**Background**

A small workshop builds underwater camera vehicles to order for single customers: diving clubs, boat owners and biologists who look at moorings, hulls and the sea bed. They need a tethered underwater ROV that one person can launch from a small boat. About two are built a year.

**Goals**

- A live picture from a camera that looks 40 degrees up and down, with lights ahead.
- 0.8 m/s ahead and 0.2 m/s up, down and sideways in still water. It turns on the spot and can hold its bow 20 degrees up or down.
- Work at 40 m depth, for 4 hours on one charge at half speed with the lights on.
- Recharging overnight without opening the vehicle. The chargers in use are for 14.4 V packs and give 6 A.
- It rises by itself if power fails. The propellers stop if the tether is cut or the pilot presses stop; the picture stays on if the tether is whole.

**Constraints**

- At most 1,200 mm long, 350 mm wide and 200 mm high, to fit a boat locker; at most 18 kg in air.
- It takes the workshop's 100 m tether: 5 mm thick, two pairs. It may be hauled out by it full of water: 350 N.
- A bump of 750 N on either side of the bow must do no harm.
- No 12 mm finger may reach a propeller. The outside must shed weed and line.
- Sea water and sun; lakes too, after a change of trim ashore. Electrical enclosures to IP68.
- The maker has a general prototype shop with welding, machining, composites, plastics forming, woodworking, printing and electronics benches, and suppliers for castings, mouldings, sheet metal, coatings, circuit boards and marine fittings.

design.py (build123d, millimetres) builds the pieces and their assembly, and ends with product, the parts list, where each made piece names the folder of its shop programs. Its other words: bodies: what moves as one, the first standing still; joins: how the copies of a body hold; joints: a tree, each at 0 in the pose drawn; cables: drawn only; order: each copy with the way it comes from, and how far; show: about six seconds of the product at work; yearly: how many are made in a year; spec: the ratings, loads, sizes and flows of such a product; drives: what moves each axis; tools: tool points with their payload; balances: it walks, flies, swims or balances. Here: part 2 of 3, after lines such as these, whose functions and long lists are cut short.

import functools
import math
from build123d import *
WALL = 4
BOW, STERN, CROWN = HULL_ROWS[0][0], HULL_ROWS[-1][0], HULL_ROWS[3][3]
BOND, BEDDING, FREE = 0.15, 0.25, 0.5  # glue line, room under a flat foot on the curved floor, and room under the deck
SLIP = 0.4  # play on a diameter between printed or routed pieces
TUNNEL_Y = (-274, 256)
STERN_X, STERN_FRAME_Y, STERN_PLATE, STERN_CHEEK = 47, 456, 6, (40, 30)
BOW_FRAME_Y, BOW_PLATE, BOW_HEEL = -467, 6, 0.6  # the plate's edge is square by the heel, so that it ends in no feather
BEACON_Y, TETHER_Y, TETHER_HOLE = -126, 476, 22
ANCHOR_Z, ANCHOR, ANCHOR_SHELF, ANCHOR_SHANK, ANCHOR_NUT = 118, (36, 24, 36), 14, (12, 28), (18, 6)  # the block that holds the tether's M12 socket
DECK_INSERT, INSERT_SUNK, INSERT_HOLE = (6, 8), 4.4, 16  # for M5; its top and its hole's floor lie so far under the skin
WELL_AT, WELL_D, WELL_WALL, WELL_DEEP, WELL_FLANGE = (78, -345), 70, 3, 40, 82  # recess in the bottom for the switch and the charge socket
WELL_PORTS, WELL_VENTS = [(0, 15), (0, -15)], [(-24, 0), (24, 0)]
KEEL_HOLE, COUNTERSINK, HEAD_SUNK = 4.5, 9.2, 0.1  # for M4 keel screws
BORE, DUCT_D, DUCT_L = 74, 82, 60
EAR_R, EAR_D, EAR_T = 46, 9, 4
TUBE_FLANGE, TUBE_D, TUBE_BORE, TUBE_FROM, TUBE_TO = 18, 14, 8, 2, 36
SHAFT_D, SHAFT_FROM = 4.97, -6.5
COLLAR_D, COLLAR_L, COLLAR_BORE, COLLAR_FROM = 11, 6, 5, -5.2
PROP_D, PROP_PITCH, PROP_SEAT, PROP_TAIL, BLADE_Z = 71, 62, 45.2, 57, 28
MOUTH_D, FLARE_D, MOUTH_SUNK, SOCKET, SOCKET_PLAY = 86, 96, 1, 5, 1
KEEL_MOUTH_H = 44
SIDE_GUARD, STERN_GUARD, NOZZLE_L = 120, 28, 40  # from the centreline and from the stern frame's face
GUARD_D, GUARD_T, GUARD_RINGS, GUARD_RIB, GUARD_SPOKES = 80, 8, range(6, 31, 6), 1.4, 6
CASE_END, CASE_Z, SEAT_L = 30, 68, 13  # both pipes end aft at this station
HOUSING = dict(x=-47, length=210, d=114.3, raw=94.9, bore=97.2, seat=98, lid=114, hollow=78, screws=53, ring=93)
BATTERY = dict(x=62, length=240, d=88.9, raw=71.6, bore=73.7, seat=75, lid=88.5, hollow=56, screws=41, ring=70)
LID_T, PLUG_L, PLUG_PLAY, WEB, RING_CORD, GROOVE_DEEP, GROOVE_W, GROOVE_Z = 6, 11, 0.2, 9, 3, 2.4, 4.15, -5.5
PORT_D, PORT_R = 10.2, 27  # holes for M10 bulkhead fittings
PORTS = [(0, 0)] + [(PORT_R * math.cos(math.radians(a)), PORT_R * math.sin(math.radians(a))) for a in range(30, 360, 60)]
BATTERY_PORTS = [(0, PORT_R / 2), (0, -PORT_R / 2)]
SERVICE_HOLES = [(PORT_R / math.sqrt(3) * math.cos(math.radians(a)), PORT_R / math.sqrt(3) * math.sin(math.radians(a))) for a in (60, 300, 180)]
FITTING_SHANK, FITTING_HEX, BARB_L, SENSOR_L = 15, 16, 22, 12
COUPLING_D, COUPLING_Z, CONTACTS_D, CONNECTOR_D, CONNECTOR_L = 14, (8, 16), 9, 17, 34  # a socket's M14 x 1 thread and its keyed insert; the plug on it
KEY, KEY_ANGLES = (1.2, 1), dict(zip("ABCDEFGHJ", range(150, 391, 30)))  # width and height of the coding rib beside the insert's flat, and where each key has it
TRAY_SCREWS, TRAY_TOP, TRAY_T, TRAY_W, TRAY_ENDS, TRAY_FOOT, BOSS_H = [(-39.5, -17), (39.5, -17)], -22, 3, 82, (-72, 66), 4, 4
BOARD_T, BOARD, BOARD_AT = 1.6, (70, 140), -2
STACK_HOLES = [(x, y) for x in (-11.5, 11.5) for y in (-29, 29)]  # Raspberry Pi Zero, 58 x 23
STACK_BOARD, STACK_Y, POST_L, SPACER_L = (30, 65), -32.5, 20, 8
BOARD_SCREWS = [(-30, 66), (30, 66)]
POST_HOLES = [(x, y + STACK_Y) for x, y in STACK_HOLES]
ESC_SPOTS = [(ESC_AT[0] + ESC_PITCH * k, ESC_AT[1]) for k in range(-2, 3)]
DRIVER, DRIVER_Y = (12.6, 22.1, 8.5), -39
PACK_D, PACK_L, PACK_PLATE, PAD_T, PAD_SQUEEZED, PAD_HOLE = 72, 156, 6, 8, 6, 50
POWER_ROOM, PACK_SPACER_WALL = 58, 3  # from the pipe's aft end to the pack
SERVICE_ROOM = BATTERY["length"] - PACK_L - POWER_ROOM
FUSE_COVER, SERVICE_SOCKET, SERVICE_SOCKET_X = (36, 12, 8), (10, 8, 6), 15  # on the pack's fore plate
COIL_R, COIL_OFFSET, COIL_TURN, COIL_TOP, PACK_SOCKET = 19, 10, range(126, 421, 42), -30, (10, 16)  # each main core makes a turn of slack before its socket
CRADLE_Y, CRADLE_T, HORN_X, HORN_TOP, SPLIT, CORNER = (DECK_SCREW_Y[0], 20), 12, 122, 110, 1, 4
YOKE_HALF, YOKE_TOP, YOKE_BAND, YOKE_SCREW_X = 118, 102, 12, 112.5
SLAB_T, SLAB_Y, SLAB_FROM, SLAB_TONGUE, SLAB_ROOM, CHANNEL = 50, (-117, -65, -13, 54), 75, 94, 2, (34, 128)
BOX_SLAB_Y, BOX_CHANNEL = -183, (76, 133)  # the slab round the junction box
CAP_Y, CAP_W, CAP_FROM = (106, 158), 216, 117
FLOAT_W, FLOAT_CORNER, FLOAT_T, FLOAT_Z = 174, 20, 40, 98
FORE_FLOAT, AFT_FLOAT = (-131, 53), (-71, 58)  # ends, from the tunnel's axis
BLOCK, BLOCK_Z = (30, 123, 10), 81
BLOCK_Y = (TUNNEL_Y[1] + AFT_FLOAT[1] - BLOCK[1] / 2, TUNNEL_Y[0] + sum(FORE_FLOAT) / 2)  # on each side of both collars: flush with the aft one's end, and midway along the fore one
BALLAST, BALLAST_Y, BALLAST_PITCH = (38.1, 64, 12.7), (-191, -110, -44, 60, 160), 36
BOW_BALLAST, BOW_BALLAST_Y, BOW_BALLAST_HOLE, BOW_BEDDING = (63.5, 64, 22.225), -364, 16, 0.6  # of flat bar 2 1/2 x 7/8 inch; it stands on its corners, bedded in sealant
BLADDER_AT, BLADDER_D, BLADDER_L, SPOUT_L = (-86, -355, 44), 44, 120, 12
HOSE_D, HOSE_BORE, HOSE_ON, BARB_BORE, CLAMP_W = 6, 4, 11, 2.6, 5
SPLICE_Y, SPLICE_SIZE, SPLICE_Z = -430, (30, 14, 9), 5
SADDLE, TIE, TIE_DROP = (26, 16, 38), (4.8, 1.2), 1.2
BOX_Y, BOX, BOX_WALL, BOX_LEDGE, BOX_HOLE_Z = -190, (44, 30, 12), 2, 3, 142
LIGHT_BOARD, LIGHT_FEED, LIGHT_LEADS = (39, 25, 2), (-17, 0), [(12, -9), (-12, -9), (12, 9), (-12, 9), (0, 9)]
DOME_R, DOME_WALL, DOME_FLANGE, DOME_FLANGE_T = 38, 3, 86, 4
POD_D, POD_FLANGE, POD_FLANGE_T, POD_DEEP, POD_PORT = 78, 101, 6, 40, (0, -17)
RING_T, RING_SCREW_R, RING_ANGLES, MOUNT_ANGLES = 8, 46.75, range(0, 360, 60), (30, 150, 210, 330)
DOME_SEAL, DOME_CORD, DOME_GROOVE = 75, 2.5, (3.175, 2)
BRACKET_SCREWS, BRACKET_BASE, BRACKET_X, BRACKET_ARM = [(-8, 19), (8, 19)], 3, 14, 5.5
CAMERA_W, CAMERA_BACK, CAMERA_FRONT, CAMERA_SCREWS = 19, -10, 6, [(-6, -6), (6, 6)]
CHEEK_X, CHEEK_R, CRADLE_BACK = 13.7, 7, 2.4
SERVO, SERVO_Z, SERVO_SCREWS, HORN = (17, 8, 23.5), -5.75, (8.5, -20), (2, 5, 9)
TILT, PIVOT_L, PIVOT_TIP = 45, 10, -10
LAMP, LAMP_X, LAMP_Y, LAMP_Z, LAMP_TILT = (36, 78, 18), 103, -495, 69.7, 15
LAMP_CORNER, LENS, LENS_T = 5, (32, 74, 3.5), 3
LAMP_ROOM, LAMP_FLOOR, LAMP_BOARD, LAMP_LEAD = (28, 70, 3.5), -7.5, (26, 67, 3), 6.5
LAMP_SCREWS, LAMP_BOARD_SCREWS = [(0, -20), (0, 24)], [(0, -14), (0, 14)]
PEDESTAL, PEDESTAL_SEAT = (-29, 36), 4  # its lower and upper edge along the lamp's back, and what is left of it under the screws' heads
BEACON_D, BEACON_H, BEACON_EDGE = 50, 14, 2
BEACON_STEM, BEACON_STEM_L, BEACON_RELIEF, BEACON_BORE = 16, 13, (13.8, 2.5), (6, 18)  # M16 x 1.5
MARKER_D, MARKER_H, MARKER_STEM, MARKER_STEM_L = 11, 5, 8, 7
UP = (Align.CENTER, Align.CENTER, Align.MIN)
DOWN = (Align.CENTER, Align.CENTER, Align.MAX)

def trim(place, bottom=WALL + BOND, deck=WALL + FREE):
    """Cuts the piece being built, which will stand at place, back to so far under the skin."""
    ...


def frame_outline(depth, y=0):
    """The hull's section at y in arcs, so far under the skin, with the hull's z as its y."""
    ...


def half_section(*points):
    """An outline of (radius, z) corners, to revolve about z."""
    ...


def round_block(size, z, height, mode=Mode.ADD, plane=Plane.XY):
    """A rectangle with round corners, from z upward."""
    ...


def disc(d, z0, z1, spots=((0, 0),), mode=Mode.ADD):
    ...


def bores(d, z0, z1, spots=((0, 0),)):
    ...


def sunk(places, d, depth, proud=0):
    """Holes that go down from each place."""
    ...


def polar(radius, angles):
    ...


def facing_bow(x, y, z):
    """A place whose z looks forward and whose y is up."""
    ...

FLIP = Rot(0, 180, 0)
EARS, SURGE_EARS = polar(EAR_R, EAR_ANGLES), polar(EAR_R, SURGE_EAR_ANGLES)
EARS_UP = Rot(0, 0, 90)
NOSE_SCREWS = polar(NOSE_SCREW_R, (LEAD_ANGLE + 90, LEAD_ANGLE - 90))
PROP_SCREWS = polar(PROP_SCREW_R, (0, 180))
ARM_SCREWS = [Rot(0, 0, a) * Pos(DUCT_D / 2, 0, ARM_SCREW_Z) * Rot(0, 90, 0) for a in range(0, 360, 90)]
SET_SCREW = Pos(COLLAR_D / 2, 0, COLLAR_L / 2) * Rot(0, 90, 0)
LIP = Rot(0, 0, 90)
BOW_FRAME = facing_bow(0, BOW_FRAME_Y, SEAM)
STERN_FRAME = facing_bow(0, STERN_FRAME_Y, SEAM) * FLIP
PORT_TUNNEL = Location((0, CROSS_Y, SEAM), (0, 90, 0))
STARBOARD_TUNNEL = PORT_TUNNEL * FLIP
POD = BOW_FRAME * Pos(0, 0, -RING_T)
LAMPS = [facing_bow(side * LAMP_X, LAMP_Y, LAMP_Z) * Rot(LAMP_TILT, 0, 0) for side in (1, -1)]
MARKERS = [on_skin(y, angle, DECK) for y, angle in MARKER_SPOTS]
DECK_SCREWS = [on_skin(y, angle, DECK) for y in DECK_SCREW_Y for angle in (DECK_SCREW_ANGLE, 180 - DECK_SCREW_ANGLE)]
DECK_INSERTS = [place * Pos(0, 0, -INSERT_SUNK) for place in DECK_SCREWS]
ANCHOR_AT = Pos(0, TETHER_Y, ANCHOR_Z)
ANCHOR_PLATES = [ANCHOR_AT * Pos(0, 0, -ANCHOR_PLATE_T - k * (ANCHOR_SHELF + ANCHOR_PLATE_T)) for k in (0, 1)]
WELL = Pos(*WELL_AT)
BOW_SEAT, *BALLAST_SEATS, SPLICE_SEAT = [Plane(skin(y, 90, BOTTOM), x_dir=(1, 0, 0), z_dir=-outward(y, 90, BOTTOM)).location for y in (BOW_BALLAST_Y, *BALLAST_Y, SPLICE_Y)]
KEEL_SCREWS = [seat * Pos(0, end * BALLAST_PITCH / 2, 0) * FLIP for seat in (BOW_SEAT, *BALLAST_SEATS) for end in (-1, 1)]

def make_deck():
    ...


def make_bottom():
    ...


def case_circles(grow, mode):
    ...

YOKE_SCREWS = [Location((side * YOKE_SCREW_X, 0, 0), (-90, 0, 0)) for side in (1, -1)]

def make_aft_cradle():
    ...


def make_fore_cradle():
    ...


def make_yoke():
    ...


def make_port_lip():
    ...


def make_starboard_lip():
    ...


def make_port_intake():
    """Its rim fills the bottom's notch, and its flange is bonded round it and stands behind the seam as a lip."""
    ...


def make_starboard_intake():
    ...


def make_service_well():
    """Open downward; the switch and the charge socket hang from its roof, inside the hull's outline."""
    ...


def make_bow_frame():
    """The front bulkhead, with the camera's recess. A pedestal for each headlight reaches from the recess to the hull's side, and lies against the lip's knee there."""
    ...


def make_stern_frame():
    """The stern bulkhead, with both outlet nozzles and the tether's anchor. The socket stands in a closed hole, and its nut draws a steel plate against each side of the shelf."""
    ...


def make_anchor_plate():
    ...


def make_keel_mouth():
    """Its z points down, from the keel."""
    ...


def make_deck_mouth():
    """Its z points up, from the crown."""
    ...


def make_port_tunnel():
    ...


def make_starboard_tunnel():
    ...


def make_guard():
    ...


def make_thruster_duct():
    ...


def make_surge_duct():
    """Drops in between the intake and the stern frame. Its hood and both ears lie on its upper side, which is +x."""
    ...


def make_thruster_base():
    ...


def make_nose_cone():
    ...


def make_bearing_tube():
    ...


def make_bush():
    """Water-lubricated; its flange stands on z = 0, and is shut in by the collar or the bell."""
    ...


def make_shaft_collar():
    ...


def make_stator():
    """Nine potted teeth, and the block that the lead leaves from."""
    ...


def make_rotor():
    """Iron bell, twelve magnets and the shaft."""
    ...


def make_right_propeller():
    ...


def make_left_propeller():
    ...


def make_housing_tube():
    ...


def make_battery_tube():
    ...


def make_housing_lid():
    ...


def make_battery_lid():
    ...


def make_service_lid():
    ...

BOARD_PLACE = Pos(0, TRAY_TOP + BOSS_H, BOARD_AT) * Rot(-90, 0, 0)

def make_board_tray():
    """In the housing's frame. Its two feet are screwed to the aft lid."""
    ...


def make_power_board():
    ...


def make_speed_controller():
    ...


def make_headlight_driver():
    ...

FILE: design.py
def stack_board(chips):
    with BuildPart() as board:
        round_block((*STACK_BOARD, 3), 0, BOARD_T)
        bores(2.7, 0, BOARD_T, STACK_HOLES)
        for x, y, *size in chips:
            with Locations((x, y, BOARD_T)):
                Box(*size, align=UP)
    return board.part


def make_modem():
    return stack_board([(0, 8, 14, 14, 2), (0, -10, 12, 10, 5), (0, -28.5, 10, 8, 6), (-12, 16, 6, 10, 5)])


def make_usb_hub():
    return stack_board([(0, -10, 9, 9, 1.5), (0, 4, 7, 7, 1.5), (0, -29.5, 10, 6, 4), (-12, 16, 6, 10, 5), (12, 0, 6, 8, 3)])


def make_computer():
    return stack_board([(0, 5, 15, 15, 2), (0, -12, 12, 12, 2), (0, -30, 8, 5, 3), (12, 0, 6, 8, 3), (-11.5, 0, 5, 51, SPACER_L)])


def make_control_board():
    return stack_board([(0, -10, 5, 10, 1.5), (0, 5, 5, 5, 1.5), (0, -29.5, 14, 6, 4), (11.5, 0, 5, 30, 5)])


def on_coil(k, angle):
    """A place on the k-th main core's turn of slack, in the aft battery lid's frame; it levels out toward the pack."""
    end, left = PACK_SOCKET[0] / 2 - POWER_ROOM, (COIL_TURN[-1] - angle) / (COIL_TURN[-1] - COIL_TURN[0])
    z = end + (COIL_TOP - end) * left ** 2
    return Rot(0, 0, 180 * k) * Pos(0, -COIL_OFFSET, z) * Rot(0, 0, angle) * Pos(COIL_R, 0)


def make_battery_pack():
    """Two layers of eight 21700 cells between end plates. The aft plate, at z = 0, has the two main sockets; the fore plate has the fuses' cover, between the sockets for charging and for the switch."""
    with BuildPart() as pack:
        disc(21.2, -PACK_L, 0, [(0, 0)] + polar(25, [360 * k / 7 for k in range(7)]))
        for z0, z1 in ((-PACK_L, PACK_PLATE - PACK_L), (-PACK_L / 2 - 1, 1 - PACK_L / 2), (-PACK_PLATE, 0)):
            disc(PACK_D, z0, z1)
        with Locations(*[Pos(0, 0, POWER_ROOM) * on_coil(k, COIL_TURN[-1]) for k in (0, 1)]):
            Box(*PACK_SOCKET, PACK_SOCKET[0], align=(Align.CENTER, Align.MIN, Align.CENTER))
        with Locations((0, 0, -PACK_L)):
            Box(*FUSE_COVER, align=DOWN)
            with Locations(*[(SERVICE_SOCKET_X, y) for _, y in SERVICE_HOLES[:2]]):
                Box(*SERVICE_SOCKET, align=DOWN)
    return pack.part


def pack_spacer(room):
    """Keeps the room for the leads free. Its flange, at z = 0, bears on the pad."""
    rim, length = PACK_D / 2, room - PLUG_L - PAD_SQUEEZED
    with BuildPart() as spacer:
        revolve(half_section((BATTERY["hollow"] / 2, 0), (rim - 0.6, 0), (rim, 0.6), (rim, length - 0.6), (rim - 0.6, length), (rim - PACK_SPACER_WALL, length),
                             (rim - PACK_SPACER_WALL, PACK_SPACER_WALL), (BATTERY["hollow"] / 2, PACK_SPACER_WALL)))
    return spacer.part


def make_long_pack_spacer():
    return pack_spacer(POWER_ROOM)


def make_short_pack_spacer():
    return pack_spacer(SERVICE_ROOM)


def make_battery_pad():
    with BuildPart() as pad:
        disc(PACK_D, 0, PAD_T)
        bores(PAD_HOLE, 0, PAD_T)
    return pad.part


def fitting(steps):
    """An M10 bulkhead fitting with a face groove for an 11 x 1.5 O-ring; the steps over its hexagon are (diameter, height of the top from that face)."""
    with BuildPart() as body:
        with BuildSketch():
            RegularPolygon(FITTING_HEX / 2, 6, major_radius=False)
        extrude(amount=6)
        bores(14.8, 0, 1.15)
        disc(10.8, 0, 1.15)
        disc(10, -FITTING_SHANK, 0)
        for d, top in steps:
            disc(d, 6, top)
    return body.part


def keyed_insert(key, play, deep, mode):
    """Round with a flat and a coding rib, down from the socket's mouth. A plug enters only a socket of its own key."""
    d = CONTACTS_D - play
    with BuildSketch(Plane.XY.offset(COUPLING_Z[1])) as outline:
        Circle(d / 2)
        with Locations((0, -1)):
            Rectangle(d, d, mode=Mode.INTERSECT)
        with PolarLocations(d / 2, 1, KEY_ANGLES[key]):
            Rectangle(2 * KEY[1], KEY[0] + play, mode=Mode.SUBTRACT)
    extrude(outline.sketch, -deep, mode=mode)


def make_bulkhead_socket(key):
    """Its contacts are solid pins moulded into the shank, so that neither oil nor water can creep along a lead."""
    with BuildPart() as body:
        add(fitting([(COUPLING_D, COUPLING_Z[1])]))
        keyed_insert(key, 0, 8, Mode.SUBTRACT)
    return body.part


def make_tether_socket(key):
    with BuildPart() as body:
        add(nut(ANCHOR_SHANK[0] - 1, FITTING_HEX, 6))
        disc(ANCHOR_SHANK[0], -ANCHOR_SHANK[1], 6)
        disc(COUPLING_D, 6, COUPLING_Z[1])
        keyed_insert(key, 0, 8, Mode.SUBTRACT)
    return body.part


def make_cable_plug(key):
    """Coupling ring, body and rubber bend relief, as they stand on the socket. Its seal is inside it"""
    (low, mouth), ring = COUPLING_Z, CONNECTOR_D / 2
    with BuildPart() as body:
        revolve(half_section((0, mouth), (COUPLING_D / 2, mouth), (COUPLING_D / 2, low), (ring, low), (ring, 20), (6.5, 21), (6.5, 24), (4, CONNECTOR_L), (0, CONNECTOR_L)))
        keyed_insert(key, 0.2, 7, Mode.ADD)
    return body.part


def barb(place, length):
    """For the oil hose, along the place's z."""
    r = HOSE_BORE / 2
    with BuildPart() as body:
        revolve(half_section((0, 0), (r + 0.05, 0), (r + 0.05, length - 5), (r + 0.35, length - 5), (r - 0.2, length), (0, length)))
    return body.part.moved(place)


def make_hose_barb():
    with BuildPart() as body:
        add(fitting([]))
        add(barb(Location(), BARB_L).split(Plane.XY.offset(2)))
        bores(BARB_BORE, -FITTING_SHANK, BARB_L)
    return body.part


def make_fill_plug():
    return fitting([(10, 9), (14, 14)])


def make_depth_sensor():
    return fitting([(12, SENSOR_L)])


def make_relief_valve():
    return fitting([(10, 10), (14, 17)])


def make_charge_socket():
    return fitting([(13, 12), (15, 26)])


def make_main_switch():
    return fitting([(10, 12), (16, 22)])


def make_bladder():
    """The rigid, vented shell that the bladder swells and shrinks in."""
    with BuildPart() as bladder:
        disc(BLADDER_D, -BLADDER_L / 2, BLADDER_L / 2)
        fillet(bladder.edges().filter_by(GeomType.CIRCLE), 14)
        add(barb(Pos(0, 0, -BLADDER_L / 2) * FLIP, SPOUT_L))
        bores(BARB_BORE, -BLADDER_L / 2 - SPOUT_L, 0)
    return bladder.part


def make_splice():
    with BuildPart() as splice:
        round_block((*SPLICE_SIZE[:2], 3), 0, SPLICE_SIZE[2])
        with Locations((0, 0, SPLICE_Z)):
            Cylinder(2.05, SPLICE_SIZE[0], rotation=(0, 90, 0), mode=Mode.SUBTRACT)
        sunk([Location((0, SPLICE_SIZE[1] / 2, SPLICE_Z), (-90, 0, 0))], 4.1, SPLICE_SIZE[1] / 2 - 1)
    return splice.part


BLADDER = facing_bow(*BLADDER_AT)


def tie_loop(inside, outside):
    with BuildSketch() as loop:
        with Locations((0, -TIE_DROP)):
            Circle(BLADDER_D / 2 + TIE_DROP + outside)
            Circle(BLADDER_D / 2 + TIE_DROP + inside, mode=Mode.SUBTRACT)
    return loop.sketch


def make_bladder_saddle():
    with BuildPart() as saddle:
        with BuildSketch() as outline:
            add(frame_outline(WALL + BOND, BLADDER_AT[1]).moved(Pos(-BLADDER_AT[0], -BLADDER_AT[2])))
            Rectangle(SADDLE[0], 50, align=(Align.CENTER, Align.MAX), mode=Mode.INTERSECT)
            fillet(outline.vertices().group_by(Axis.X)[-1].sort_by(Axis.Y)[0], 2)
            Circle(BLADDER_D / 2, mode=Mode.SUBTRACT)
            Rectangle(BLADDER_D, SADDLE[2], mode=Mode.SUBTRACT)
        extrude(amount=SADDLE[1] / 2, both=True)
        extrude(tie_loop(0, TIE[1] + SLIP), TIE[0] / 2 + SLIP, both=True, mode=Mode.SUBTRACT)
    return saddle.part


def make_cable_tie():
    with BuildPart() as tie:
        extrude(tie_loop(0.02, TIE[1]), TIE[0] / 2, both=True)
        with Locations((0, BLADDER_D / 2 + TIE[1] / 2)):
            Box(6, 4.5, TIE[0] + 3, align=(Align.CENTER, Align.MIN, Align.CENTER))
    return tie.part


def under_deck(width, z, channel=CHANNEL):
    """The room under the deck above z, less the channel for the deck lights' leads."""
    with BuildSketch() as outline:
        add(frame_outline(WALL + BOND))
        with Locations((0, z)):
            Rectangle(width, 100, align=(Align.CENTER, Align.MIN), mode=Mode.INTERSECT)
        with Locations((0, channel[1] + 20)):
            RectangleRounded(channel[0], 40, 7, mode=Mode.SUBTRACT)
    return outline.sketch


def slab_outline(channel=CHANNEL):
    with BuildSketch() as outline:
        add(under_deck(400, SLAB_FROM, channel))
        with Locations((0, SLAB_TONGUE)):
            Rectangle(HOUSING["d"], 100, align=(Align.CENTER, Align.MAX), mode=Mode.SUBTRACT)
        case_circles(SLAB_ROOM, Mode.SUBTRACT)
    return outline.sketch


def make_foam_cap():
    """Lies over the cross tunnel."""
    with BuildPart() as cap:
        extrude(under_deck(CAP_W, CAP_FROM), SLAB_T / 2, both=True)
    return cap.part


def make_foam_slab():
    with BuildPart() as slab:
        extrude(slab_outline(), SLAB_T / 2, both=True)
    return slab.part


def make_fore_foam_slab():
    with BuildPart() as slab:
        extrude(slab_outline(BOX_CHANNEL), SLAB_T / 2, both=True)
    return slab.part


def make_foam_block():
    with BuildPart() as block:
        round_block(BLOCK, 0, FLOAT_T)
    return block.part


def foam_collar(ends):
    with BuildPart() as collar:
        with BuildSketch():
            with Locations((0, sum(ends) / 2)):
                RectangleRounded(FLOAT_W, ends[1] - ends[0], FLOAT_CORNER)
            Circle((MOUTH_D + SLIP / 2) / 2, mode=Mode.SUBTRACT)
        extrude(amount=FLOAT_T)
    return collar.part


def make_fore_foam_collar():
    return foam_collar(FORE_FLOAT)


def make_aft_foam_collar():
    return foam_collar(AFT_FLOAT)


def keel_weight(size, deep):
    """Tapped from below for two keel screws."""
    with BuildPart() as bar:
        Box(*size, align=UP)
        bores(4, 0, deep, [(0, end * BALLAST_PITCH / 2) for end in (-1, 1)])
    return bar.part


def make_ballast_bar():
    return keel_weight(BALLAST, BALLAST[2])


def make_bow_ballast():
    return keel_weight(BOW_BALLAST, BOW_BALLAST_HOLE)


BOX_PLACE = Pos(0, BOX_Y, CROWN - WALL - BOX[2])


def make_junction_box():
    """The light board is potted in it."""
    z = BOX_HOLE_Z - BOX_PLACE.position.Z
    with BuildPart() as box:
        round_block((*BOX[:2], 4), 0, BOX[2])
        for inset, floor in ((BOX_WALL, BOX_LEDGE), (BOX_WALL + 1.5, BOX_WALL)):
            round_block((BOX[0] - 2 * inset, BOX[1] - 2 * inset, 2), floor, BOX[2], Mode.SUBTRACT)
        trim(BOX_PLACE, None, WALL + BOND)
        holes = [Location((x, math.copysign(BOX[1] / 2, y), z), (-math.copysign(90, y), 0, 0)) for x, y in LIGHT_LEADS]
        sunk(holes + [Location((-BOX[0] / 2, 0, z), (0, -90, 0))], 3.4, BOX_WALL + 1)
    return box.part


def make_light_board():
    with BuildPart() as board:
        round_block(LIGHT_BOARD, 0, BOARD_T)
    return board.part


def make_pod_body():
    back = -POD_DEEP - WEB
    groove = DOME_SEAL + DOME_CORD
    with BuildPart() as pod:
        revolve(half_section((DOME_R - DOME_WALL, 0), (POD_FLANGE / 2, 0), (POD_FLANGE / 2, -POD_FLANGE_T), (POD_D / 2, -POD_FLANGE_T), (POD_D / 2, back + 1),
                             (POD_D / 2 - 1, back), (0, back), (0, -POD_DEEP), (DOME_R - DOME_WALL, -POD_DEEP)))
        with BuildSketch():
            Circle((groove + DOME_GROOVE[0]) / 2)
            Circle((groove - DOME_GROOVE[0]) / 2, mode=Mode.SUBTRACT)
        extrude(amount=-DOME_GROOVE[1], mode=Mode.SUBTRACT)
        bores(3.4, -POD_FLANGE_T, 0, polar(RING_SCREW_R, RING_ANGLES))
        bores(PORT_D, back, -POD_DEEP, [POD_PORT])
        bores(2.5, -POD_DEEP, -POD_DEEP - 6.6, BRACKET_SCREWS)
    return pod.part


def make_dome():
    with BuildPart() as dome:
        Sphere(DOME_R, arc_size1=0, align=UP)
        disc(DOME_FLANGE, 0, DOME_FLANGE_T)
        Sphere(DOME_R - DOME_WALL, mode=Mode.SUBTRACT)
    return dome.part


def make_dome_ring():
    with BuildPart() as ring:
        disc(POD_FLANGE, 0, RING_T)
        bores(2 * DOME_R + 1, 0, RING_T)
        bores(DOME_FLANGE + SLIP, 0, DOME_FLANGE_T)
        bores(3, 0, RING_T, polar(RING_SCREW_R, (*RING_ANGLES, *MOUNT_ANGLES)))
    return ring.part


TO_PORT = Rot(0, 90, 0)
SERVO_TAB = BRACKET_X + BRACKET_ARM


def make_tilt_bracket():
    with BuildPart() as bracket:
        with Locations((0, -5, -POD_DEEP)):
            Box(2 * SERVO_TAB, 29, BRACKET_BASE, align=(Align.CENTER, Align.MIN, Align.MIN))
        for x in (BRACKET_X, -SERVO_TAB):
            with BuildSketch(Plane.YZ.offset(x)):
                Polygon((-5, -POD_DEEP), (24, -POD_DEEP), (24, BRACKET_BASE - POD_DEEP), (7, -8), (7, 12), (-7, 12), (-7, -26), (-5, -30), align=None)
            extrude(amount=BRACKET_ARM)
        with Locations((BRACKET_X, 0, SERVO_Z)):
            Box(BRACKET_ARM, SERVO[1] + SLIP, SERVO[2] + SLIP, align=(Align.MIN, Align.CENTER, Align.CENTER), mode=Mode.SUBTRACT)
        sunk([Pos(SERVO_TAB, 0, z) * TO_PORT for z in SERVO_SCREWS], 1.7, BRACKET_ARM)
        sunk([Pos(-BRACKET_X, 0, 0) * TO_PORT], 3.1, BRACKET_ARM)
        bores(2.9, -POD_DEEP, BRACKET_BASE - POD_DEEP, BRACKET_SCREWS)
    return bracket.part


def horn_outline(grow=0):
    with BuildSketch(Plane.YZ.offset(CHEEK_X - HORN[0])) as outline:
        with Locations((0, -HORN[2] / 2)):
            SlotCenterToCenter(HORN[2], HORN[1] + grow, rotation=90)
    return outline.sketch


def make_camera_cradle():
    with BuildPart() as cradle:
        with BuildSketch(Plane.YZ):
            Circle(CHEEK_R)
            Polygon((-CHEEK_R, 0), (-CAMERA_W / 2, CAMERA_BACK), (-CAMERA_W / 2, CAMERA_BACK - CRADLE_BACK), (CAMERA_W / 2, CAMERA_BACK - CRADLE_BACK),
                    (CAMERA_W / 2, CAMERA_BACK), (CHEEK_R, 0), align=None)
        extrude(amount=CHEEK_X, both=True)
        with Locations((0, 0, CAMERA_BACK)):
            Box(CAMERA_W + SLIP, 30, 30, align=UP, mode=Mode.SUBTRACT)
        extrude(horn_outline(0.2), HORN[0], mode=Mode.SUBTRACT)
        sunk([Pos(-CAMERA_W / 2, 0, 0) * TO_PORT], 3.3, CHEEK_X)
        bores(2.4, CAMERA_BACK, CAMERA_BACK - CRADLE_BACK, CAMERA_SCREWS)
        bores(6, CAMERA_BACK, CAMERA_BACK - CRADLE_BACK)
    return cradle.part


def make_camera():
    with BuildPart() as camera:
        round_block((CAMERA_W, CAMERA_W, 1.5), CAMERA_BACK, CAMERA_FRONT - CAMERA_BACK)
        disc(12, CAMERA_FRONT, CAMERA_FRONT + 7)
        disc(15, CAMERA_FRONT + 7, CAMERA_FRONT + 13)
        bores(10, CAMERA_FRONT + 12, CAMERA_FRONT + 13)
        bores(2, CAMERA_BACK, CAMERA_BACK + 4.5, CAMERA_SCREWS)
    return camera.part


def make_servo_case():
    with BuildPart() as case:
        with Locations((BRACKET_X + 0.5, 0, SERVO_Z)):
            Box(*SERVO, align=(Align.MIN, Align.CENTER, Align.CENTER))
        with Locations((SERVO_TAB, 0, SERVO_Z)):
            Box(1, SERVO[1], SERVO[2] + 9.5, align=(Align.MIN, Align.CENTER, Align.CENTER))
        sunk([Pos(SERVO_TAB + 1, 0, z) * TO_PORT for z in SERVO_SCREWS], 2.3, 1)
        sunk([Pos(SERVO_TAB, 0, 0) * TO_PORT], 4.06, BRACKET_ARM)
    return case.part


def make_servo_horn():
    with BuildPart() as horn:
        extrude(horn_outline(), HORN[0])
        with Locations(Pos(CHEEK_X, 0, 0) * TO_PORT):
            Cylinder(2, BRACKET_ARM, align=UP)
    return horn.part


def make_lamp_body():
    """Its face is z = 0. The room round the LEDs is filled with clear resin."""
    with BuildPart() as body:
        round_block((*LAMP[:2], LAMP_CORNER), -LAMP[2], LAMP[2])
        round_block(LENS, -LENS_T, LENS_T, Mode.SUBTRACT)
        round_block(LAMP_ROOM, LAMP_FLOOR, -LAMP_FLOOR, Mode.SUBTRACT)
        bores(LAMP_LEAD, -LAMP[2], 0)
        bores(3, LAMP_FLOOR, LAMP_FLOOR - 6.5, LAMP_BOARD_SCREWS)
        bores(4, -LAMP[2], 8 - LAMP[2], LAMP_SCREWS)
    return body.part


def make_lamp_lens():
    with BuildPart() as lens:
        round_block((LENS[0] - 0.3, LENS[1] - 0.3, LENS[2] - 0.15), 0, LENS_T)
    return lens.part


def make_lamp_board():
    with BuildPart() as board:
        round_block(LAMP_BOARD, 0, BOARD_T)
        bores(3.2, 0, BOARD_T, LAMP_BOARD_SCREWS)
    return board.part


BEACON_RISE = BEACON_H - BEACON_EDGE
BEACON_R = ((BEACON_D / 2) ** 2 + BEACON_RISE ** 2) / (2 * BEACON_RISE)


def make_beacon_dome():
    stem, neck = BEACON_STEM / 2, BEACON_RELIEF[0] / 2
    with BuildPart() as dome:
        with BuildSketch(Plane.XZ):
            with BuildLine():
                Polyline((0, BEACON_H), (0, -BEACON_STEM_L), (stem - 1.1, -BEACON_STEM_L), (stem, 1.1 - BEACON_STEM_L), (stem, -BEACON_RELIEF[1]),
                         (neck, -BEACON_RELIEF[1]), (neck, 0), (BEACON_D / 2, 0), (BEACON_D / 2, BEACON_EDGE))
                RadiusArc((BEACON_D / 2, BEACON_EDGE), (0, BEACON_H), -BEACON_R)
            make_face()
        revolve()
        bores(BEACON_BORE[0], -BEACON_STEM_L, BEACON_BORE[1] - BEACON_STEM_L)
    return dome.part


def make_marker_lens():
    with BuildPart() as lens:
        with BuildSketch(Plane.XZ):
            Ellipse(MARKER_D / 2, MARKER_H)
            Rectangle(MARKER_D, MARKER_D, align=(Align.MIN, Align.MIN), mode=Mode.INTERSECT)
            Rectangle(MARKER_STEM / 2, MARKER_STEM_L, align=(Align.MIN, Align.MAX))
        revolve()
        bores(4, -MARKER_STEM_L, 3)
    return lens.part


# Standard parts

def screw(d, length, head, socket=0):
    """head: corners of its half section over the face that bears on the work."""
    top = max(z for _, z in head)
    with BuildPart() as body:
        revolve(half_section((0, -length), (0.38 * d, -length), (d / 2, 0.12 * d - length), *head, (0, top)))
        if socket:
            with BuildSketch(Plane.XY.offset(top)):
                RegularPolygon(socket / 2, 6, major_radius=False)
            extrude(amount=-0.45 * d, mode=Mode.SUBTRACT)
    return body.part


def cap_screw(d, length):
    head, key = {2: (3.8, 1.5), 2.5: (4.5, 2), 3: (5.5, 2.5), 4: (7, 3)}[d]
    return screw(d, length, [(d / 2, 0), (head / 2, 0), (head / 2, 0.9 * d), (0.45 * head, d)], key)


def button_screw(d, length):
    r = 0.95 * d
    return screw(d, length, [(d / 2, 0), (r, 0), (r, 0.08 * d), (0.9 * r, 0.22 * d), (0.7 * r, 0.42 * d), (0.42 * r, 0.55 * d)], {3: 2, 5: 3}[d])


def countersunk_screw(d, length):
    return screw(d, length, [(d / 2, -0.62 * d), (1.12 * d, 0)], 2.5)


def set_screw(d, length):
    return screw(d, length, [(d / 2, 0)], d / 2)


def tapping_screw(d, length):
    r, high = 0.95 * d, 0.83 * d
    with BuildPart() as body:
        revolve(half_section((0, -length), (0.1 * d, -length), (d / 2, 0.8 * d - length), (d / 2, 0), (r, 0), (r, 0.58 * high), (0.65 * r, high), (0, high)))
        with Locations((0, 0, high)):
            with PolarLocations(0, 2, 0, 180):
                Box(d, d / 4, d / 2, align=DOWN, mode=Mode.SUBTRACT)
    return body.part


def nut(d, flats, height):
    with BuildPart() as body:
        with BuildSketch():
            RegularPolygon(flats / 2, 6, major_radius=False)
            Circle(d / 2, mode=Mode.SUBTRACT)
        extrude(amount=height)
    return body.part


def sleeve(bore, d, z0, z1):
    with BuildPart() as body:
        disc(d, z0, z1)
        bores(bore, z0, z1)
    return body.part


def hose(*corners):
    with BuildPart() as body:
        with BuildLine() as path:
            FilletPolyline(*corners, radius=3 * HOSE_D)
        with BuildSketch(Plane(corners[0], z_dir=corners[1] - corners[0])):
            Circle(HOSE_D / 2)
            Circle(HOSE_BORE / 2, mode=Mode.SUBTRACT)
        sweep(path=path.wire())
    return body.part


def ear_clamp(d, width):
    with BuildPart() as body:
        disc(d + 1, 0, width)
        Box(3, d / 2 + 2.5, width, align=(Align.CENTER, Align.MIN, Align.MIN))
        bores(d, 0, width)
    return body.part


def standoff(length):
    with BuildPart() as body:
        with BuildSketch():
            RegularPolygon(2.25, 6, major_radius=False)
        extrude(amount=length)
        disc(2.5, -5, 0)
        bores(2.5, length, length - 5.5)
    return body.part


def dowel(d, length):
    with BuildPart() as body:
        disc(d, 0, length)
        chamfer(body.edges().filter_by(GeomType.CIRCLE), 0.3)
    return body.part


def o_ring(bore, cord):
    with BuildPart() as body:
        Torus((bore + cord) / 2, cord / 2)
    return body.part


def led(d):
    with BuildPart() as body:
        disc(d, 0, 1.72 * d)
        fillet(body.edges().sort_by(Axis.Z)[-1], 0.47 * d)
        disc(d + 0.8, 0, 1)
        Box(3, 0.5, 4, align=DOWN)
    return body.part


# Where things stand

def at(place, x=0, y=0, z=0):
    return (place * Pos(x, y, z)).position


def each(places, spots, z=0, turn=Location()):
    return [place * Pos(x, y, z) * turn for place in places for x, y in spots]


THRUSTERS = {
    "fore heave": Pos(0, TUNNEL_Y[0], KEEL_MOUTH_H + DUCT_L) * FLIP * Rot(0, 0, 180),
    "aft heave": Pos(0, TUNNEL_Y[1], KEEL_MOUTH_H + DUCT_L) * FLIP * Rot(0, 0, -90),
    "sway": PORT_TUNNEL * Pos(0, 0, -DUCT_L / 2) * Rot(0, 0, -90),
    "port surge": STERN_FRAME * Pos(-STERN_X, 0, -DUCT_L) * EARS_UP,
    "starboard surge": STERN_FRAME * Pos(STERN_X, 0, -DUCT_L) * EARS_UP}
DUCTS = list(THRUSTERS.values())
TUNNEL_DUCTS, SURGE_DUCTS = DUCTS[:3], DUCTS[3:]
PROPELLERS = ["Right propeller-1", "Left propeller-1", "Right propeller-2", "Right propeller-3", "Left propeller-2"]
KEEL_MOUTHS = [Pos(0, y, 0) * FLIP for y in TUNNEL_Y]
DECK_MOUTHS = [Pos(0, y, CROWN) for y in TUNNEL_Y]
GUARDS = [*[place * Pos(0, 0, -MOUTH_SUNK - GUARD_T - 1) for place in KEEL_MOUTHS + DECK_MOUTHS],
          *[place * Pos(0, 0, SIDE_GUARD) for place in (PORT_TUNNEL, STARBOARD_TUNNEL)],
          *each([STERN_FRAME], [(-STERN_X, 0), (STERN_X, 0)], STERN_GUARD)]
CRADLES = [facing_bow(0, y, 0) for y in CRADLE_Y]
HOUSING_AT, BATTERY_AT = (facing_bow(case["x"], CASE_END - case["length"] / 2, CASE_Z) for case in (HOUSING, BATTERY))
HOUSING_LIDS, BATTERY_LIDS = ([place * turn * Pos(0, 0, case["length"] / 2) for turn in (Location(), FLIP)] for place, case in ((HOUSING_AT, HOUSING), (BATTERY_AT, BATTERY)))
FORE_PORTS, AFT_PORTS = (dict(zip(names, each([lid], PORTS, LID_T))) for lid, names in zip(HOUSING_LIDS, (
    ("camera", "fill", "deck lights", "headlights", "tether", "bladder", "depth"),
    ("port surge", "starboard surge", "minus", "plus", "fore heave", "aft heave", "sway"))))
SERVICE_PORTS = dict(zip(("charge", "switch", "relief"), each(BATTERY_LIDS[:1], SERVICE_HOLES, LID_T)))
PACK_PORTS = dict(zip(("pack minus", "pack plus"), each(BATTERY_LIDS[1:], BATTERY_PORTS, LID_T)))
CAMERA_PORT = POD * Pos(*POD_PORT, -POD_DEEP - WEB) * FLIP
FITTINGS = {**FORE_PORTS, **AFT_PORTS, **PACK_PORTS, **SERVICE_PORTS, "pod": CAMERA_PORT}
CONNECTORS = {  # contacts and ports; each kind has a key of its own
    "Motor": ("3 poles 20 A", list(THRUSTERS)), "Power": ("1 pole 80 A", ["plus", "pack plus"]), "Return": ("1 pole 80 A", ["minus", "pack minus"]),
    "Signal": ("6 poles 5 A", ["camera", "pod"]), "Link": ("4 poles 5 A", ["tether"]), "Headlight": ("2 poles 5 A", ["headlights"]), "Deck light": ("2 poles 5 A", ["deck lights"]),
    "Charge lead": ("2 poles 20 A", ["charge"]), "Switch lead": ("2 poles 5 A", ["switch"])}

KEYS = dict(zip(CONNECTORS, KEY_ANGLES))
MAIN_SWITCH, CHARGE_SOCKET = each([WELL], WELL_PORTS, WELL_DEEP, FLIP)
PACK = BATTERY_LIDS[1] * Pos(0, 0, -POWER_ROOM)
PACK_SPACERS = [lid * Pos(0, 0, -PLUG_L - PAD_SQUEEZED) * FLIP for lid in BATTERY_LIDS]
HOSE_WAY = [at(BLADDER, z=HOSE_ON - SPOUT_L - BLADDER_L / 2), at(BLADDER, z=-BLADDER_L / 2 - 30), at(FORE_PORTS["bladder"], z=42), at(FORE_PORTS["bladder"], z=BARB_L - HOSE_ON)]
HOSE_CLAMPS = [BLADDER * Pos(0, 0, -BLADDER_L / 2) * FLIP * Pos(0, 0, SPOUT_L - HOSE_ON + 0.5), FORE_PORTS["bladder"] * Pos(0, 0, BARB_L - HOSE_ON + 0.5)]
POWER_BOARD = HOUSING_AT * BOARD_PLACE
MODEM, HUB, COMPUTER, CONTROL = (POWER_BOARD * Pos(0, STACK_Y, BOARD_T + POST_L + k * (BOARD_T + SPACER_L)) for k in range(4))
BEACON = Pos(0, BEACON_Y, CROWN)
BEACON_LED = BEACON * Pos(0, 0, -4)
MARKER_LEDS = [place * Pos(0, 0, -2.5) for place in MARKERS]
SPLICE = SPLICE_SEAT * Pos(0, 0, WALL + BOND / 2)

if __name__ == "__main__":
    fore_cradle, aft_cradle, yoke, guard = make_fore_cradle(), make_aft_cradle(), make_yoke(), make_guard()
    keel_mouth, deck_mouth, slab, cap, ballast = make_keel_mouth(), make_deck_mouth(), make_foam_slab(), make_foam_cap(), make_ballast_bar()
    block, anchor_plate = make_foam_block(), make_anchor_plate()
    duct, base, nose, tube, bush = make_thruster_duct(), make_thruster_base(), make_nose_cone(), make_bearing_tube(), make_bush()
    stator, rotor, shaft_collar, right, left = make_stator(), make_rotor(), make_shaft_collar(), make_right_propeller(), make_left_propeller()
    housing_lid, pad, controller = make_housing_lid(), make_battery_pad(), make_speed_controller()
    lamp_body, lamp_lens, lamp_board, marker = make_lamp_body(), make_lamp_lens(), make_lamp_board(), make_marker_lens()
    short_tapping, long_tapping, small_tapping, grub = tapping_screw(2.9, 9.5), tapping_screw(2.9, 13), tapping_screw(2.2, 6.5), set_screw(3, 3)
    m2x6, m2_5x6, m2_5x8, m3x8, m3x12, m3x14, m4x10, m4x50 = (cap_screw(*size) for size in ((2, 6), (2.5, 6), (2.5, 8), (3, 8), (3, 12), (3, 14), (4, 10), (4, 50)))
    button_3x6, button_3x12, button_5x16, sunk_4x16 = button_screw(3, 6), button_screw(3, 12), button_screw(5, 16), countersunk_screw(4, 16)
    washer, small_insert, fitting_nut = sleeve(5.3, 15, 0, 1.2), sleeve(2.5, 3.5, -4, 0), nut(10, 16, 5)
    housing_ring, battery_ring, fitting_ring = o_ring(HOUSING["ring"], RING_CORD), o_ring(BATTERY["ring"], RING_CORD), o_ring(11, 1.5)
    post, spacer, marker_led, lead_bush = standoff(POST_L), standoff(SPACER_L), led(3), sleeve(4, LAMP_LEAD - 0.1, -LAMP[2] - 6, LAMP_FLOOR - 2.5)
    surge_duct, hose_clamp, deck_insert = make_surge_duct(), ear_clamp(HOSE_D, CLAMP_W), sleeve(5, DECK_INSERT[0], -DECK_INSERT[1], 0)
    sockets, plugs = ({kind: [FITTINGS[port] * half for half in [make(KEYS[kind])] for port in ports] for kind, (_, ports) in CONNECTORS.items()} for make in (make_bulkhead_socket, make_cable_plug))
    assembly = Compound(children=[
        Location() * make_bottom(),  # Bottom-1
        Location() * make_deck(),  # Deck-1
        CRADLES[0] * fore_cradle,  # Fore cradle-1
        CRADLES[1] * aft_cradle,  # Aft cradle-1
        *[place * yoke for place in CRADLES],  # Yoke
        *[place * Pos(0, YOKE_TOP) * seat * m4x50 for place in CRADLES for seat in YOKE_SCREWS],  # Yoke screw
        Location() * make_port_intake(),  # Port intake-1
        Location() * make_starboard_intake(),  # Starboard intake-1
        LIP * make_port_lip(),  # Port lip-1
        LIP * make_starboard_lip(),  # Starboard lip-1
        *[place * deck_insert for place in DECK_INSERTS],  # Deck insert
        *[place * washer for place in DECK_SCREWS],  # Deck washer
        *[place * Pos(0, 0, 1.2) * button_5x16 for place in DECK_SCREWS],  # Deck screw
        BOW_FRAME * make_bow_frame(),  # Bow frame-1
        STERN_FRAME * make_stern_frame(),  # Stern frame-1
        *[place * keel_mouth for place in KEEL_MOUTHS],  # Keel mouth
        *[place * deck_mouth for place in DECK_MOUTHS],  # Deck mouth
        PORT_TUNNEL * make_port_tunnel(),  # Port tunnel-1
        STARBOARD_TUNNEL * make_starboard_tunnel(),  # Starboard tunnel-1
        *[place * guard for place in GUARDS],  # Guard
        *[facing_bow(0, y, 0) * slab for y in SLAB_Y],  # Foam slab
        facing_bow(0, BOX_SLAB_Y, 0) * make_fore_foam_slab(),  # Fore foam slab-1
        *[facing_bow(0, y, 0) * cap for y in CAP_Y],  # Foam cap
        *[Pos(side * ((FLOAT_W + BLOCK[0]) / 2 + BOND / 2), y, BLOCK_Z) * block for y in BLOCK_Y for side in (1, -1)],  # Foam block
        Pos(0, TUNNEL_Y[0], FLOAT_Z) * make_fore_foam_collar(),  # Fore foam collar-1
        Pos(0, TUNNEL_Y[1], FLOAT_Z) * make_aft_foam_collar(),  # Aft foam collar-1
        *[seat * Pos(0, 0, WALL + BEDDING) * ballast for seat in BALLAST_SEATS],  # Ballast bar
        BOW_SEAT * Pos(0, 0, WALL + BOW_BEDDING) * make_bow_ballast(),  # Bow ballast-1
        *[place * Pos(0, 0, -HEAD_SUNK) * sunk_4x16 for place in KEEL_SCREWS],  # Keel screw
        ANCHOR_AT * make_tether_socket(KEYS["Link"]),  # Tether socket-1
        *[place * anchor_plate for place in ANCHOR_PLATES],  # Anchor plate
        ANCHOR_PLATES[1] * Pos(0, 0, -ANCHOR_NUT[1]) * Rot(0, 0, 30) * nut(ANCHOR_SHANK[0], *ANCHOR_NUT),  # Anchor nut-1
        ANCHOR_AT * make_cable_plug(KEYS["Link"]),  # Tether plug-1
        *[place * duct for place in TUNNEL_DUCTS],  # Thruster duct
        *[place * surge_duct for place in SURGE_DUCTS],  # Surge duct
        *[place * base for place in DUCTS],  # Thruster base
        *[place * nose for place in DUCTS],  # Nose cone
        *[place * tube for place in DUCTS],  # Bearing tube
        *[place * end * bush for place in DUCTS for end in (Pos(0, 0, TUBE_FROM) * FLIP, Pos(0, 0, TUBE_TO))],  # Bush
        *[place * stator for place in DUCTS],  # Stator
        *[place * rotor for place in DUCTS],  # Rotor
        *[place * Pos(0, 0, COLLAR_FROM) * shaft_collar for place in DUCTS],  # Shaft collar
        *[place * Pos(0, 0, COLLAR_FROM) * SET_SCREW * Pos(0, 0, (SHAFT_D - COLLAR_BORE) / 2) * grub for place in DUCTS],  # Set screw
        *[place * right for place, name in zip(DUCTS, PROPELLERS) if "Right" in name],  # Right propeller
        *[place * left for place, name in zip(DUCTS, PROPELLERS) if "Left" in name],  # Left propeller
        *[place * m3x8 for place in each(DUCTS, PROP_SCREWS, PROP_SEAT)],  # Propeller screw
        *[place * long_tapping for place in each(DUCTS, NOSE_SCREWS, 0, FLIP)],  # Nose screw
        *[place * seat * short_tapping for place in DUCTS for seat in ARM_SCREWS],  # Arm screw
        *[place * long_tapping for ducts, ears in ((TUNNEL_DUCTS, EARS), (SURGE_DUCTS, SURGE_EARS)) for place in each(ducts, ears, DUCT_L - EAR_T, FLIP)],  # Duct screw
        HOUSING_AT * make_housing_tube(),  # Housing tube-1
        *[place * housing_lid for place in HOUSING_LIDS],  # Housing lid
        *[place * Pos(0, 0, GROOVE_Z) * housing_ring for place in HOUSING_LIDS],  # Housing O-ring
        BATTERY_AT * make_battery_tube(),  # Battery tube-1
        BATTERY_LIDS[0] * make_service_lid(),  # Service lid-1
        BATTERY_LIDS[1] * make_battery_lid(),  # Battery lid-1
        *[place * Pos(0, 0, GROOVE_Z) * battery_ring for place in BATTERY_LIDS],  # Battery O-ring
        *[place * m3x14 for lids, case in ((HOUSING_LIDS, HOUSING), (BATTERY_LIDS, BATTERY)) for place in each(lids, polar(case["screws"], RING_ANGLES), LID_T)],  # Lid screw
        PACK * make_battery_pack(),  # Battery pack-1
        *[place * Pos(0, 0, -PLUG_L - (PAD_SQUEEZED + PAD_T) / 2) * pad for place in BATTERY_LIDS],  # Battery pad
        PACK_SPACERS[0] * make_short_pack_spacer(),  # Short pack spacer-1
        PACK_SPACERS[1] * make_long_pack_spacer(),  # Long pack spacer-1
        *sockets["Motor"],  # Motor socket
        *plugs["Motor"],  # Motor plug
        *sockets["Power"],  # Power socket
        *plugs["Power"],  # Power plug
        *sockets["Return"],  # Return socket
        *plugs["Return"],  # Return plug
        *sockets["Signal"],  # Signal socket
        *plugs["Signal"],  # Signal plug
        *sockets["Link"],  # Link socket
        *plugs["Link"],  # Link plug
        *sockets["Headlight"],  # Headlight socket
        *plugs["Headlight"],  # Headlight plug
        *sockets["Deck light"],  # Deck light socket
        *plugs["Deck light"],  # Deck light plug
        *sockets["Charge lead"],  # Charge lead socket
        *plugs["Charge lead"],  # Charge lead plug
        *sockets["Switch lead"],  # Switch lead socket
        *plugs["Switch lead"],  # Switch lead plug
        FORE_PORTS["bladder"] * make_hose_barb(),  # Hose barb-1
        FORE_PORTS["fill"] * make_fill_plug(),  # Fill plug-1
        FORE_PORTS["depth"] * make_depth_sensor(),  # Depth sensor-1
        SERVICE_PORTS["relief"] * make_relief_valve(),  # Relief valve-1
        WELL * make_service_well(),  # Service well-1
        CHARGE_SOCKET * make_charge_socket(),  # Charge socket-1
        MAIN_SWITCH * make_main_switch(),  # Main switch-1
        *[place * Pos(0, 0, 0.575) * fitting_ring for place in FITTINGS.values()],  # Fitting O-ring
        *[place * Pos(0, 0, -WEB) * FLIP * fitting_nut for place in (*FITTINGS.values(), CHARGE_SOCKET, MAIN_SWITCH)],  # Fitting nut
        BLADDER * make_bladder(),  # Bladder-1
        BLADDER * make_bladder_saddle(),  # Bladder saddle-1
        BLADDER * make_cable_tie(),  # Cable tie-1
        Location() * hose(*HOSE_WAY),  # Oil hose-1
        *[place * hose_clamp for place in HOSE_CLAMPS],  # Hose clamp
        SPLICE * make_splice(),  # Splice-1
        HOUSING_AT * make_board_tray(),  # Board tray-1
        *[place * m3x8 for place in each([HOUSING_AT], TRAY_SCREWS, PLUG_L - HOUSING["length"] / 2 + TRAY_FOOT)],  # Tray screw
        *[place * small_insert for place in each([POWER_BOARD], BOARD_SCREWS + POST_HOLES)],  # Tray insert
        POWER_BOARD * make_power_board(),  # Power board-1
        *[place * controller for place in each([POWER_BOARD], ESC_SPOTS, BOARD_T)],  # Speed controller
        POWER_BOARD * Pos(0, DRIVER_Y, BOARD_T) * make_headlight_driver(),  # Headlight driver-1
        *[place * post for place in each([POWER_BOARD], POST_HOLES, BOARD_T)],  # Long standoff
        *[place * spacer for place in each([MODEM, HUB, COMPUTER], STACK_HOLES, BOARD_T)],  # Short standoff
        *[place * m2_5x6 for place in each([POWER_BOARD], BOARD_SCREWS, BOARD_T) + each([CONTROL], STACK_HOLES, BOARD_T)],  # Board screw
        MODEM * make_modem(),  # Tether modem-1
        HUB * make_usb_hub(),  # USB hub-1
        COMPUTER * make_computer(),  # Computer-1
        CONTROL * make_control_board(),  # Control board-1
        POD * make_pod_body(),  # Pod body-1
        POD * Pos(0, 0, -DOME_GROOVE[1] / 2) * o_ring(DOME_SEAL, DOME_CORD),  # Dome O-ring-1
        POD * make_dome(),  # Camera dome-1
        POD * make_dome_ring(),  # Dome ring-1
        *[place * m3x12 for place in each([POD], polar(RING_SCREW_R, RING_ANGLES), -POD_FLANGE_T, FLIP)],  # Ring screw
        *[place * button_3x12 for place in each([BOW_FRAME], polar(RING_SCREW_R, MOUNT_ANGLES), BOW_PLATE)],  # Pod screw
        POD * make_tilt_bracket(),  # Tilt bracket-1
        *[place * m2_5x8 for place in each([POD], BRACKET_SCREWS, BRACKET_BASE - POD_DEEP)],  # Bracket screw
        POD * make_servo_case(),  # Servo case-1
        POD * make_servo_horn(),  # Servo horn-1
        *[POD * Pos(SERVO_TAB + 1, 0, z) * TO_PORT * small_tapping for z in SERVO_SCREWS],  # Servo screw
        POD * Pos(PIVOT_TIP - PIVOT_L, 0, 0) * TO_PORT * dowel(3, PIVOT_L),  # Pivot pin-1
        POD * make_camera_cradle(),  # Camera cradle-1
        POD * make_camera(),  # Camera-1
        *[place * m2x6 for place in each([POD], CAMERA_SCREWS, CAMERA_BACK - CRADLE_BACK, FLIP)],  # Camera screw
        *[place * lamp_body for place in LAMPS],  # Lamp body
        *[place * lead_bush for place in LAMPS],  # Lead bush
        *[place * Pos(0, 0, LAMP_FLOOR) * lamp_board for place in LAMPS],  # Lamp board
        *[place * button_3x6 for place in each(LAMPS, LAMP_BOARD_SCREWS, LAMP_FLOOR + BOARD_T)],  # Lamp board screw
        *[place * Pos(0, 0, -LENS_T) * lamp_lens for place in LAMPS],  # Lamp lens
        *[place * m4x10 for place in each(LAMPS, LAMP_SCREWS, -LAMP[2] - PEDESTAL_SEAT, FLIP)],  # Lamp screw
        BEACON * make_beacon_dome(),  # Beacon dome-1
        BEACON * Pos(0, 0, -WALL - 0.05) * FLIP * nut(BEACON_STEM, 24, 8),  # Beacon nut-1
        BEACON_LED * led(5),  # Beacon LED-1
        *[place * marker for place in MARKERS],  # Marker lens
        *[place * marker_led for place in MARKER_LEDS],  # Marker LED
        BOX_PLACE * make_junction_box(),  # Junction box-1
        BOX_PLACE * Pos(0, 0, BOX_LEDGE) * make_light_board(),  # Light board-1
    ])


# The product

def made(folder, material, finish, **words):
    return {"folder": folder, "material": material, "finish": finish, **words}


def stainless(size):
    return {"bought": size, "material": "stainless steel 316", "finish": "stainless steel"}


def unit(name, material, finish, grams, *threads):
    return {"bought": name, "material": material, "finish": finish, "grams": grams, **({"threads": list(threads)} if threads else {})}


def nitrile(bore, cord):
    return {"bought": f"ORING {bore}x{cord}", "material": "rubber NBR", "finish": "black rubber"}


def thread(d, pitch, place, length, male=False):
    """From the place downward."""
    return {"male": male, "d": d, "pitch": pitch, "from": at(place), "to": at(place, z=-length)}


def tapped(d, pitch, spots, z, length, turn=Location()):
    return [thread(d, pitch, place, length) for place in each([Location()], spots, z, turn)]


def copies(name, *numbers):
    return [f"{name}-{n}" for n in numbers]


def set_of(name, k, count):
    """The copies that belong to the k-th unit, counted from 0."""
    return copies(name, *range(k * count + 1, (k + 1) * count + 1))


def way(place, sign=1):
    return (at(place, z=sign) - at(place)).normalized()


def put(names, place=Location(), sign=1, travel=60):
    """Comes in along the place's z, or against it."""
    return {"put": [names] if isinstance(names, str) else names, "from": way(place, sign), "travel": travel}


def group(name, *steps):
    return {"group": name, "steps": list(steps)}


def thruster_steps(k):
    place, n = DUCTS[k], k + 1
    duct = f"Thruster duct-{n}" if k < len(TUNNEL_DUCTS) else f"Surge duct-{n - len(TUNNEL_DUCTS)}"
    return group(f"thruster {n}", {"put": [f"Bearing tube-{n}"]}, put(f"Bush-{2 * n - 1}", place, -1), put(f"Bush-{2 * n}", place), put(f"Thruster base-{n}", place),
                 put([f"Stator-{n}", f"Rotor-{n}"], place), put(f"Shaft collar-{n}", place, -1), put(f"Set screw-{n}", place * SET_SCREW),
                 put(PROPELLERS[k], place), put(set_of("Propeller screw", k, 2), place), put(f"Nose cone-{n}", place, -1), put(set_of("Nose screw", k, 2), place, -1),
                 put(duct, place, travel=120), *[put(name, place * seat) for name, seat in zip(set_of("Arm screw", k, 4), ARM_SCREWS)])


SOCKET_COPIES, PLUG_COPIES = ({port: f"{kind} {half}-{k + 1}" for kind, (_, ports) in CONNECTORS.items() for k, port in enumerate(ports)} for half in ("socket", "plug"))
FITTING_COPIES = {**SOCKET_COPIES, "bladder": "Hose barb-1", "fill": "Fill plug-1", "depth": "Depth sensor-1", "relief": "Relief valve-1"}


def fitting_steps(place, ports):
    numbers = [list(FITTINGS).index(port) + 1 for port in ports]
    return [put(copies("Fitting O-ring", *numbers), place), put([FITTING_COPIES[port] for port in ports], place), put(copies("Fitting nut", *numbers), place, -1)]


def plug_in(place, ports):
    """The plugs are lowered in front of their sockets and pushed on."""
    return {"put": [PLUG_COPIES[port] for port in ports if port in PLUG_COPIES], "path": [way(place) * 12, [0, 0, 130]]}


def lid_steps(lid, ring, place, ports):
    return [{"put": [lid]}, put(ring, place, -1), *fitting_steps(place, ports)]


FOAM_SECTIONS = ["Fore foam slab-1", *set_of("Foam slab", 0, len(SLAB_Y)), *set_of("Foam cap", 0, len(CAP_Y))]
ORDER = [
    *[thruster_steps(k) for k in range(len(DUCTS))],
    group("cross tunnel", {"put": ["Port tunnel-1"]}, put("Guard-5", PORT_TUNNEL), put("@thruster 3", PORT_TUNNEL, -1), put(set_of("Duct screw", 2, 4), PORT_TUNNEL, -1),
          put("Starboard tunnel-1", STARBOARD_TUNNEL), put("Guard-6", STARBOARD_TUNNEL)),
    group("stern", {"put": ["Stern frame-1"]}, put(copies("Guard", 7, 8), STERN_FRAME), put("Anchor plate-2", STERN_FRAME, -1), put("Anchor nut-1", STERN_FRAME, -1),
          put("Anchor plate-1"), put("Tether socket-1")),
    group("well", {"put": ["Service well-1"]}, put(["Charge socket-1", "Main switch-1"], sign=-1), put(copies("Fitting nut", len(FITTINGS) + 1, len(FITTINGS) + 2))),
    group("fore lid", *lid_steps("Housing lid-1", "Housing O-ring-1", HOUSING_LIDS[0], FORE_PORTS)),
    group("electronics", *lid_steps("Housing lid-2", "Housing O-ring-2", HOUSING_LIDS[1], AFT_PORTS), put("Board tray-1", HOUSING_AT), put(set_of("Tray screw", 0, 2), HOUSING_AT),
          put(set_of("Tray insert", 0, 6)), put("Power board-1"), put(copies("Board screw", 1, 2)), put(set_of("Long standoff", 0, 4)), put([*set_of("Speed controller", 0, 5), "Headlight driver-1"]),
          put("Tether modem-1"), put(set_of("Short standoff", 0, 4)), put("USB hub-1"), put(set_of("Short standoff", 1, 4)), put("Computer-1"), put(set_of("Short standoff", 2, 4)),
          put("Control board-1"), put(copies("Board screw", 3, 4, 5, 6))),
    group("housing", {"put": ["Housing tube-1"]}, put("@electronics", HOUSING_LIDS[1], travel=200), put(set_of("Lid screw", 1, 6), HOUSING_LIDS[1]),
          put("@fore lid", HOUSING_LIDS[0]), put(set_of("Lid screw", 0, 6), HOUSING_LIDS[0])),
    group("service lid", *lid_steps("Service lid-1", "Battery O-ring-1", BATTERY_LIDS[0], SERVICE_PORTS)),
    group("power lid", *lid_steps("Battery lid-1", "Battery O-ring-2", BATTERY_LIDS[1], PACK_PORTS)),
    group("battery", {"put": ["Battery tube-1"]}, put("Battery pack-1", BATTERY_AT, travel=220), put("Short pack spacer-1", BATTERY_AT), put("Battery pad-1", BATTERY_AT),
          put("@service lid", BATTERY_LIDS[0]), put(set_of("Lid screw", 2, 6), BATTERY_LIDS[0]), put("Long pack spacer-1", BATTERY_LIDS[1], travel=80), put("Battery pad-2", BATTERY_LIDS[1]),
          put("@power lid", BATTERY_LIDS[1]), put(set_of("Lid screw", 3, 6), BATTERY_LIDS[1])),
    group("camera head", {"put": ["Camera cradle-1"]}, put("Camera-1", POD), put(set_of("Camera screw", 0, 2), POD, -1)),
    group("tilt unit", {"put": ["Tilt bracket-1"]}, put("@camera head", POD), put(["Servo case-1", "Servo horn-1"], TO_PORT), put(set_of("Servo screw", 0, 2), TO_PORT), put("Pivot pin-1", TO_PORT, -1)),
    group("pod", {"put": ["Pod body-1"]}, *fitting_steps(CAMERA_PORT, ["pod"]), put("@tilt unit", POD), put(set_of("Bracket screw", 0, 2), POD), put("Dome O-ring-1", POD),
          put("Camera dome-1", POD), put("Dome ring-1", POD), put(set_of("Ring screw", 0, 6), POD, -1)),
    *[group(f"lamp {k + 1}", {"put": [f"Lamp body-{k + 1}"]}, put(f"Lead bush-{k + 1}", place, -1), put(f"Lamp board-{k + 1}", place), put(set_of("Lamp board screw", k, 2), place), put(f"Lamp lens-{k + 1}", place))
      for k, place in enumerate(LAMPS)],
    *[group(f"marker {k + 1}", {"put": [f"Marker lens-{k + 1}"]}, put(f"Marker LED-{k + 1}", place, -1)) for k, place in enumerate(MARKERS)],
    group("junction", {"put": ["Junction box-1"]}, put("Light board-1")),
    group("deck", {"put": ["Deck-1"]}, put(set_of("Deck mouth", 0, 2), sign=-1, travel=100), put(copies("Guard", 3, 4)), put(["Fore foam collar-1", "Aft foam collar-1"], sign=-1, travel=100),
          put("Beacon dome-1"), put("Beacon nut-1", sign=-1, travel=100), put("Beacon LED-1", sign=-1, travel=100), put("@junction", sign=-1, travel=100),
          *[put(f"@marker {k + 1}", place) for k, place in enumerate(MARKERS)], put(FOAM_SECTIONS + set_of("Foam block", 0, 4), sign=-1, travel=100)),
    {"put": ["Bottom-1"]},
    put(["Fore cradle-1", "Aft cradle-1", "Port intake-1", "Starboard intake-1", "Port lip-1", "Starboard lip-1"], travel=120),
    *[put(f"Deck insert-{k + 1}", place) for k, place in enumerate(DECK_INSERTS)],
    put("Bow frame-1", travel=120), put("@stern", travel=120), put("@well", travel=120), put(set_of("Keel mouth", 0, 2), travel=120), put(["Bladder saddle-1", "Splice-1"], travel=120),
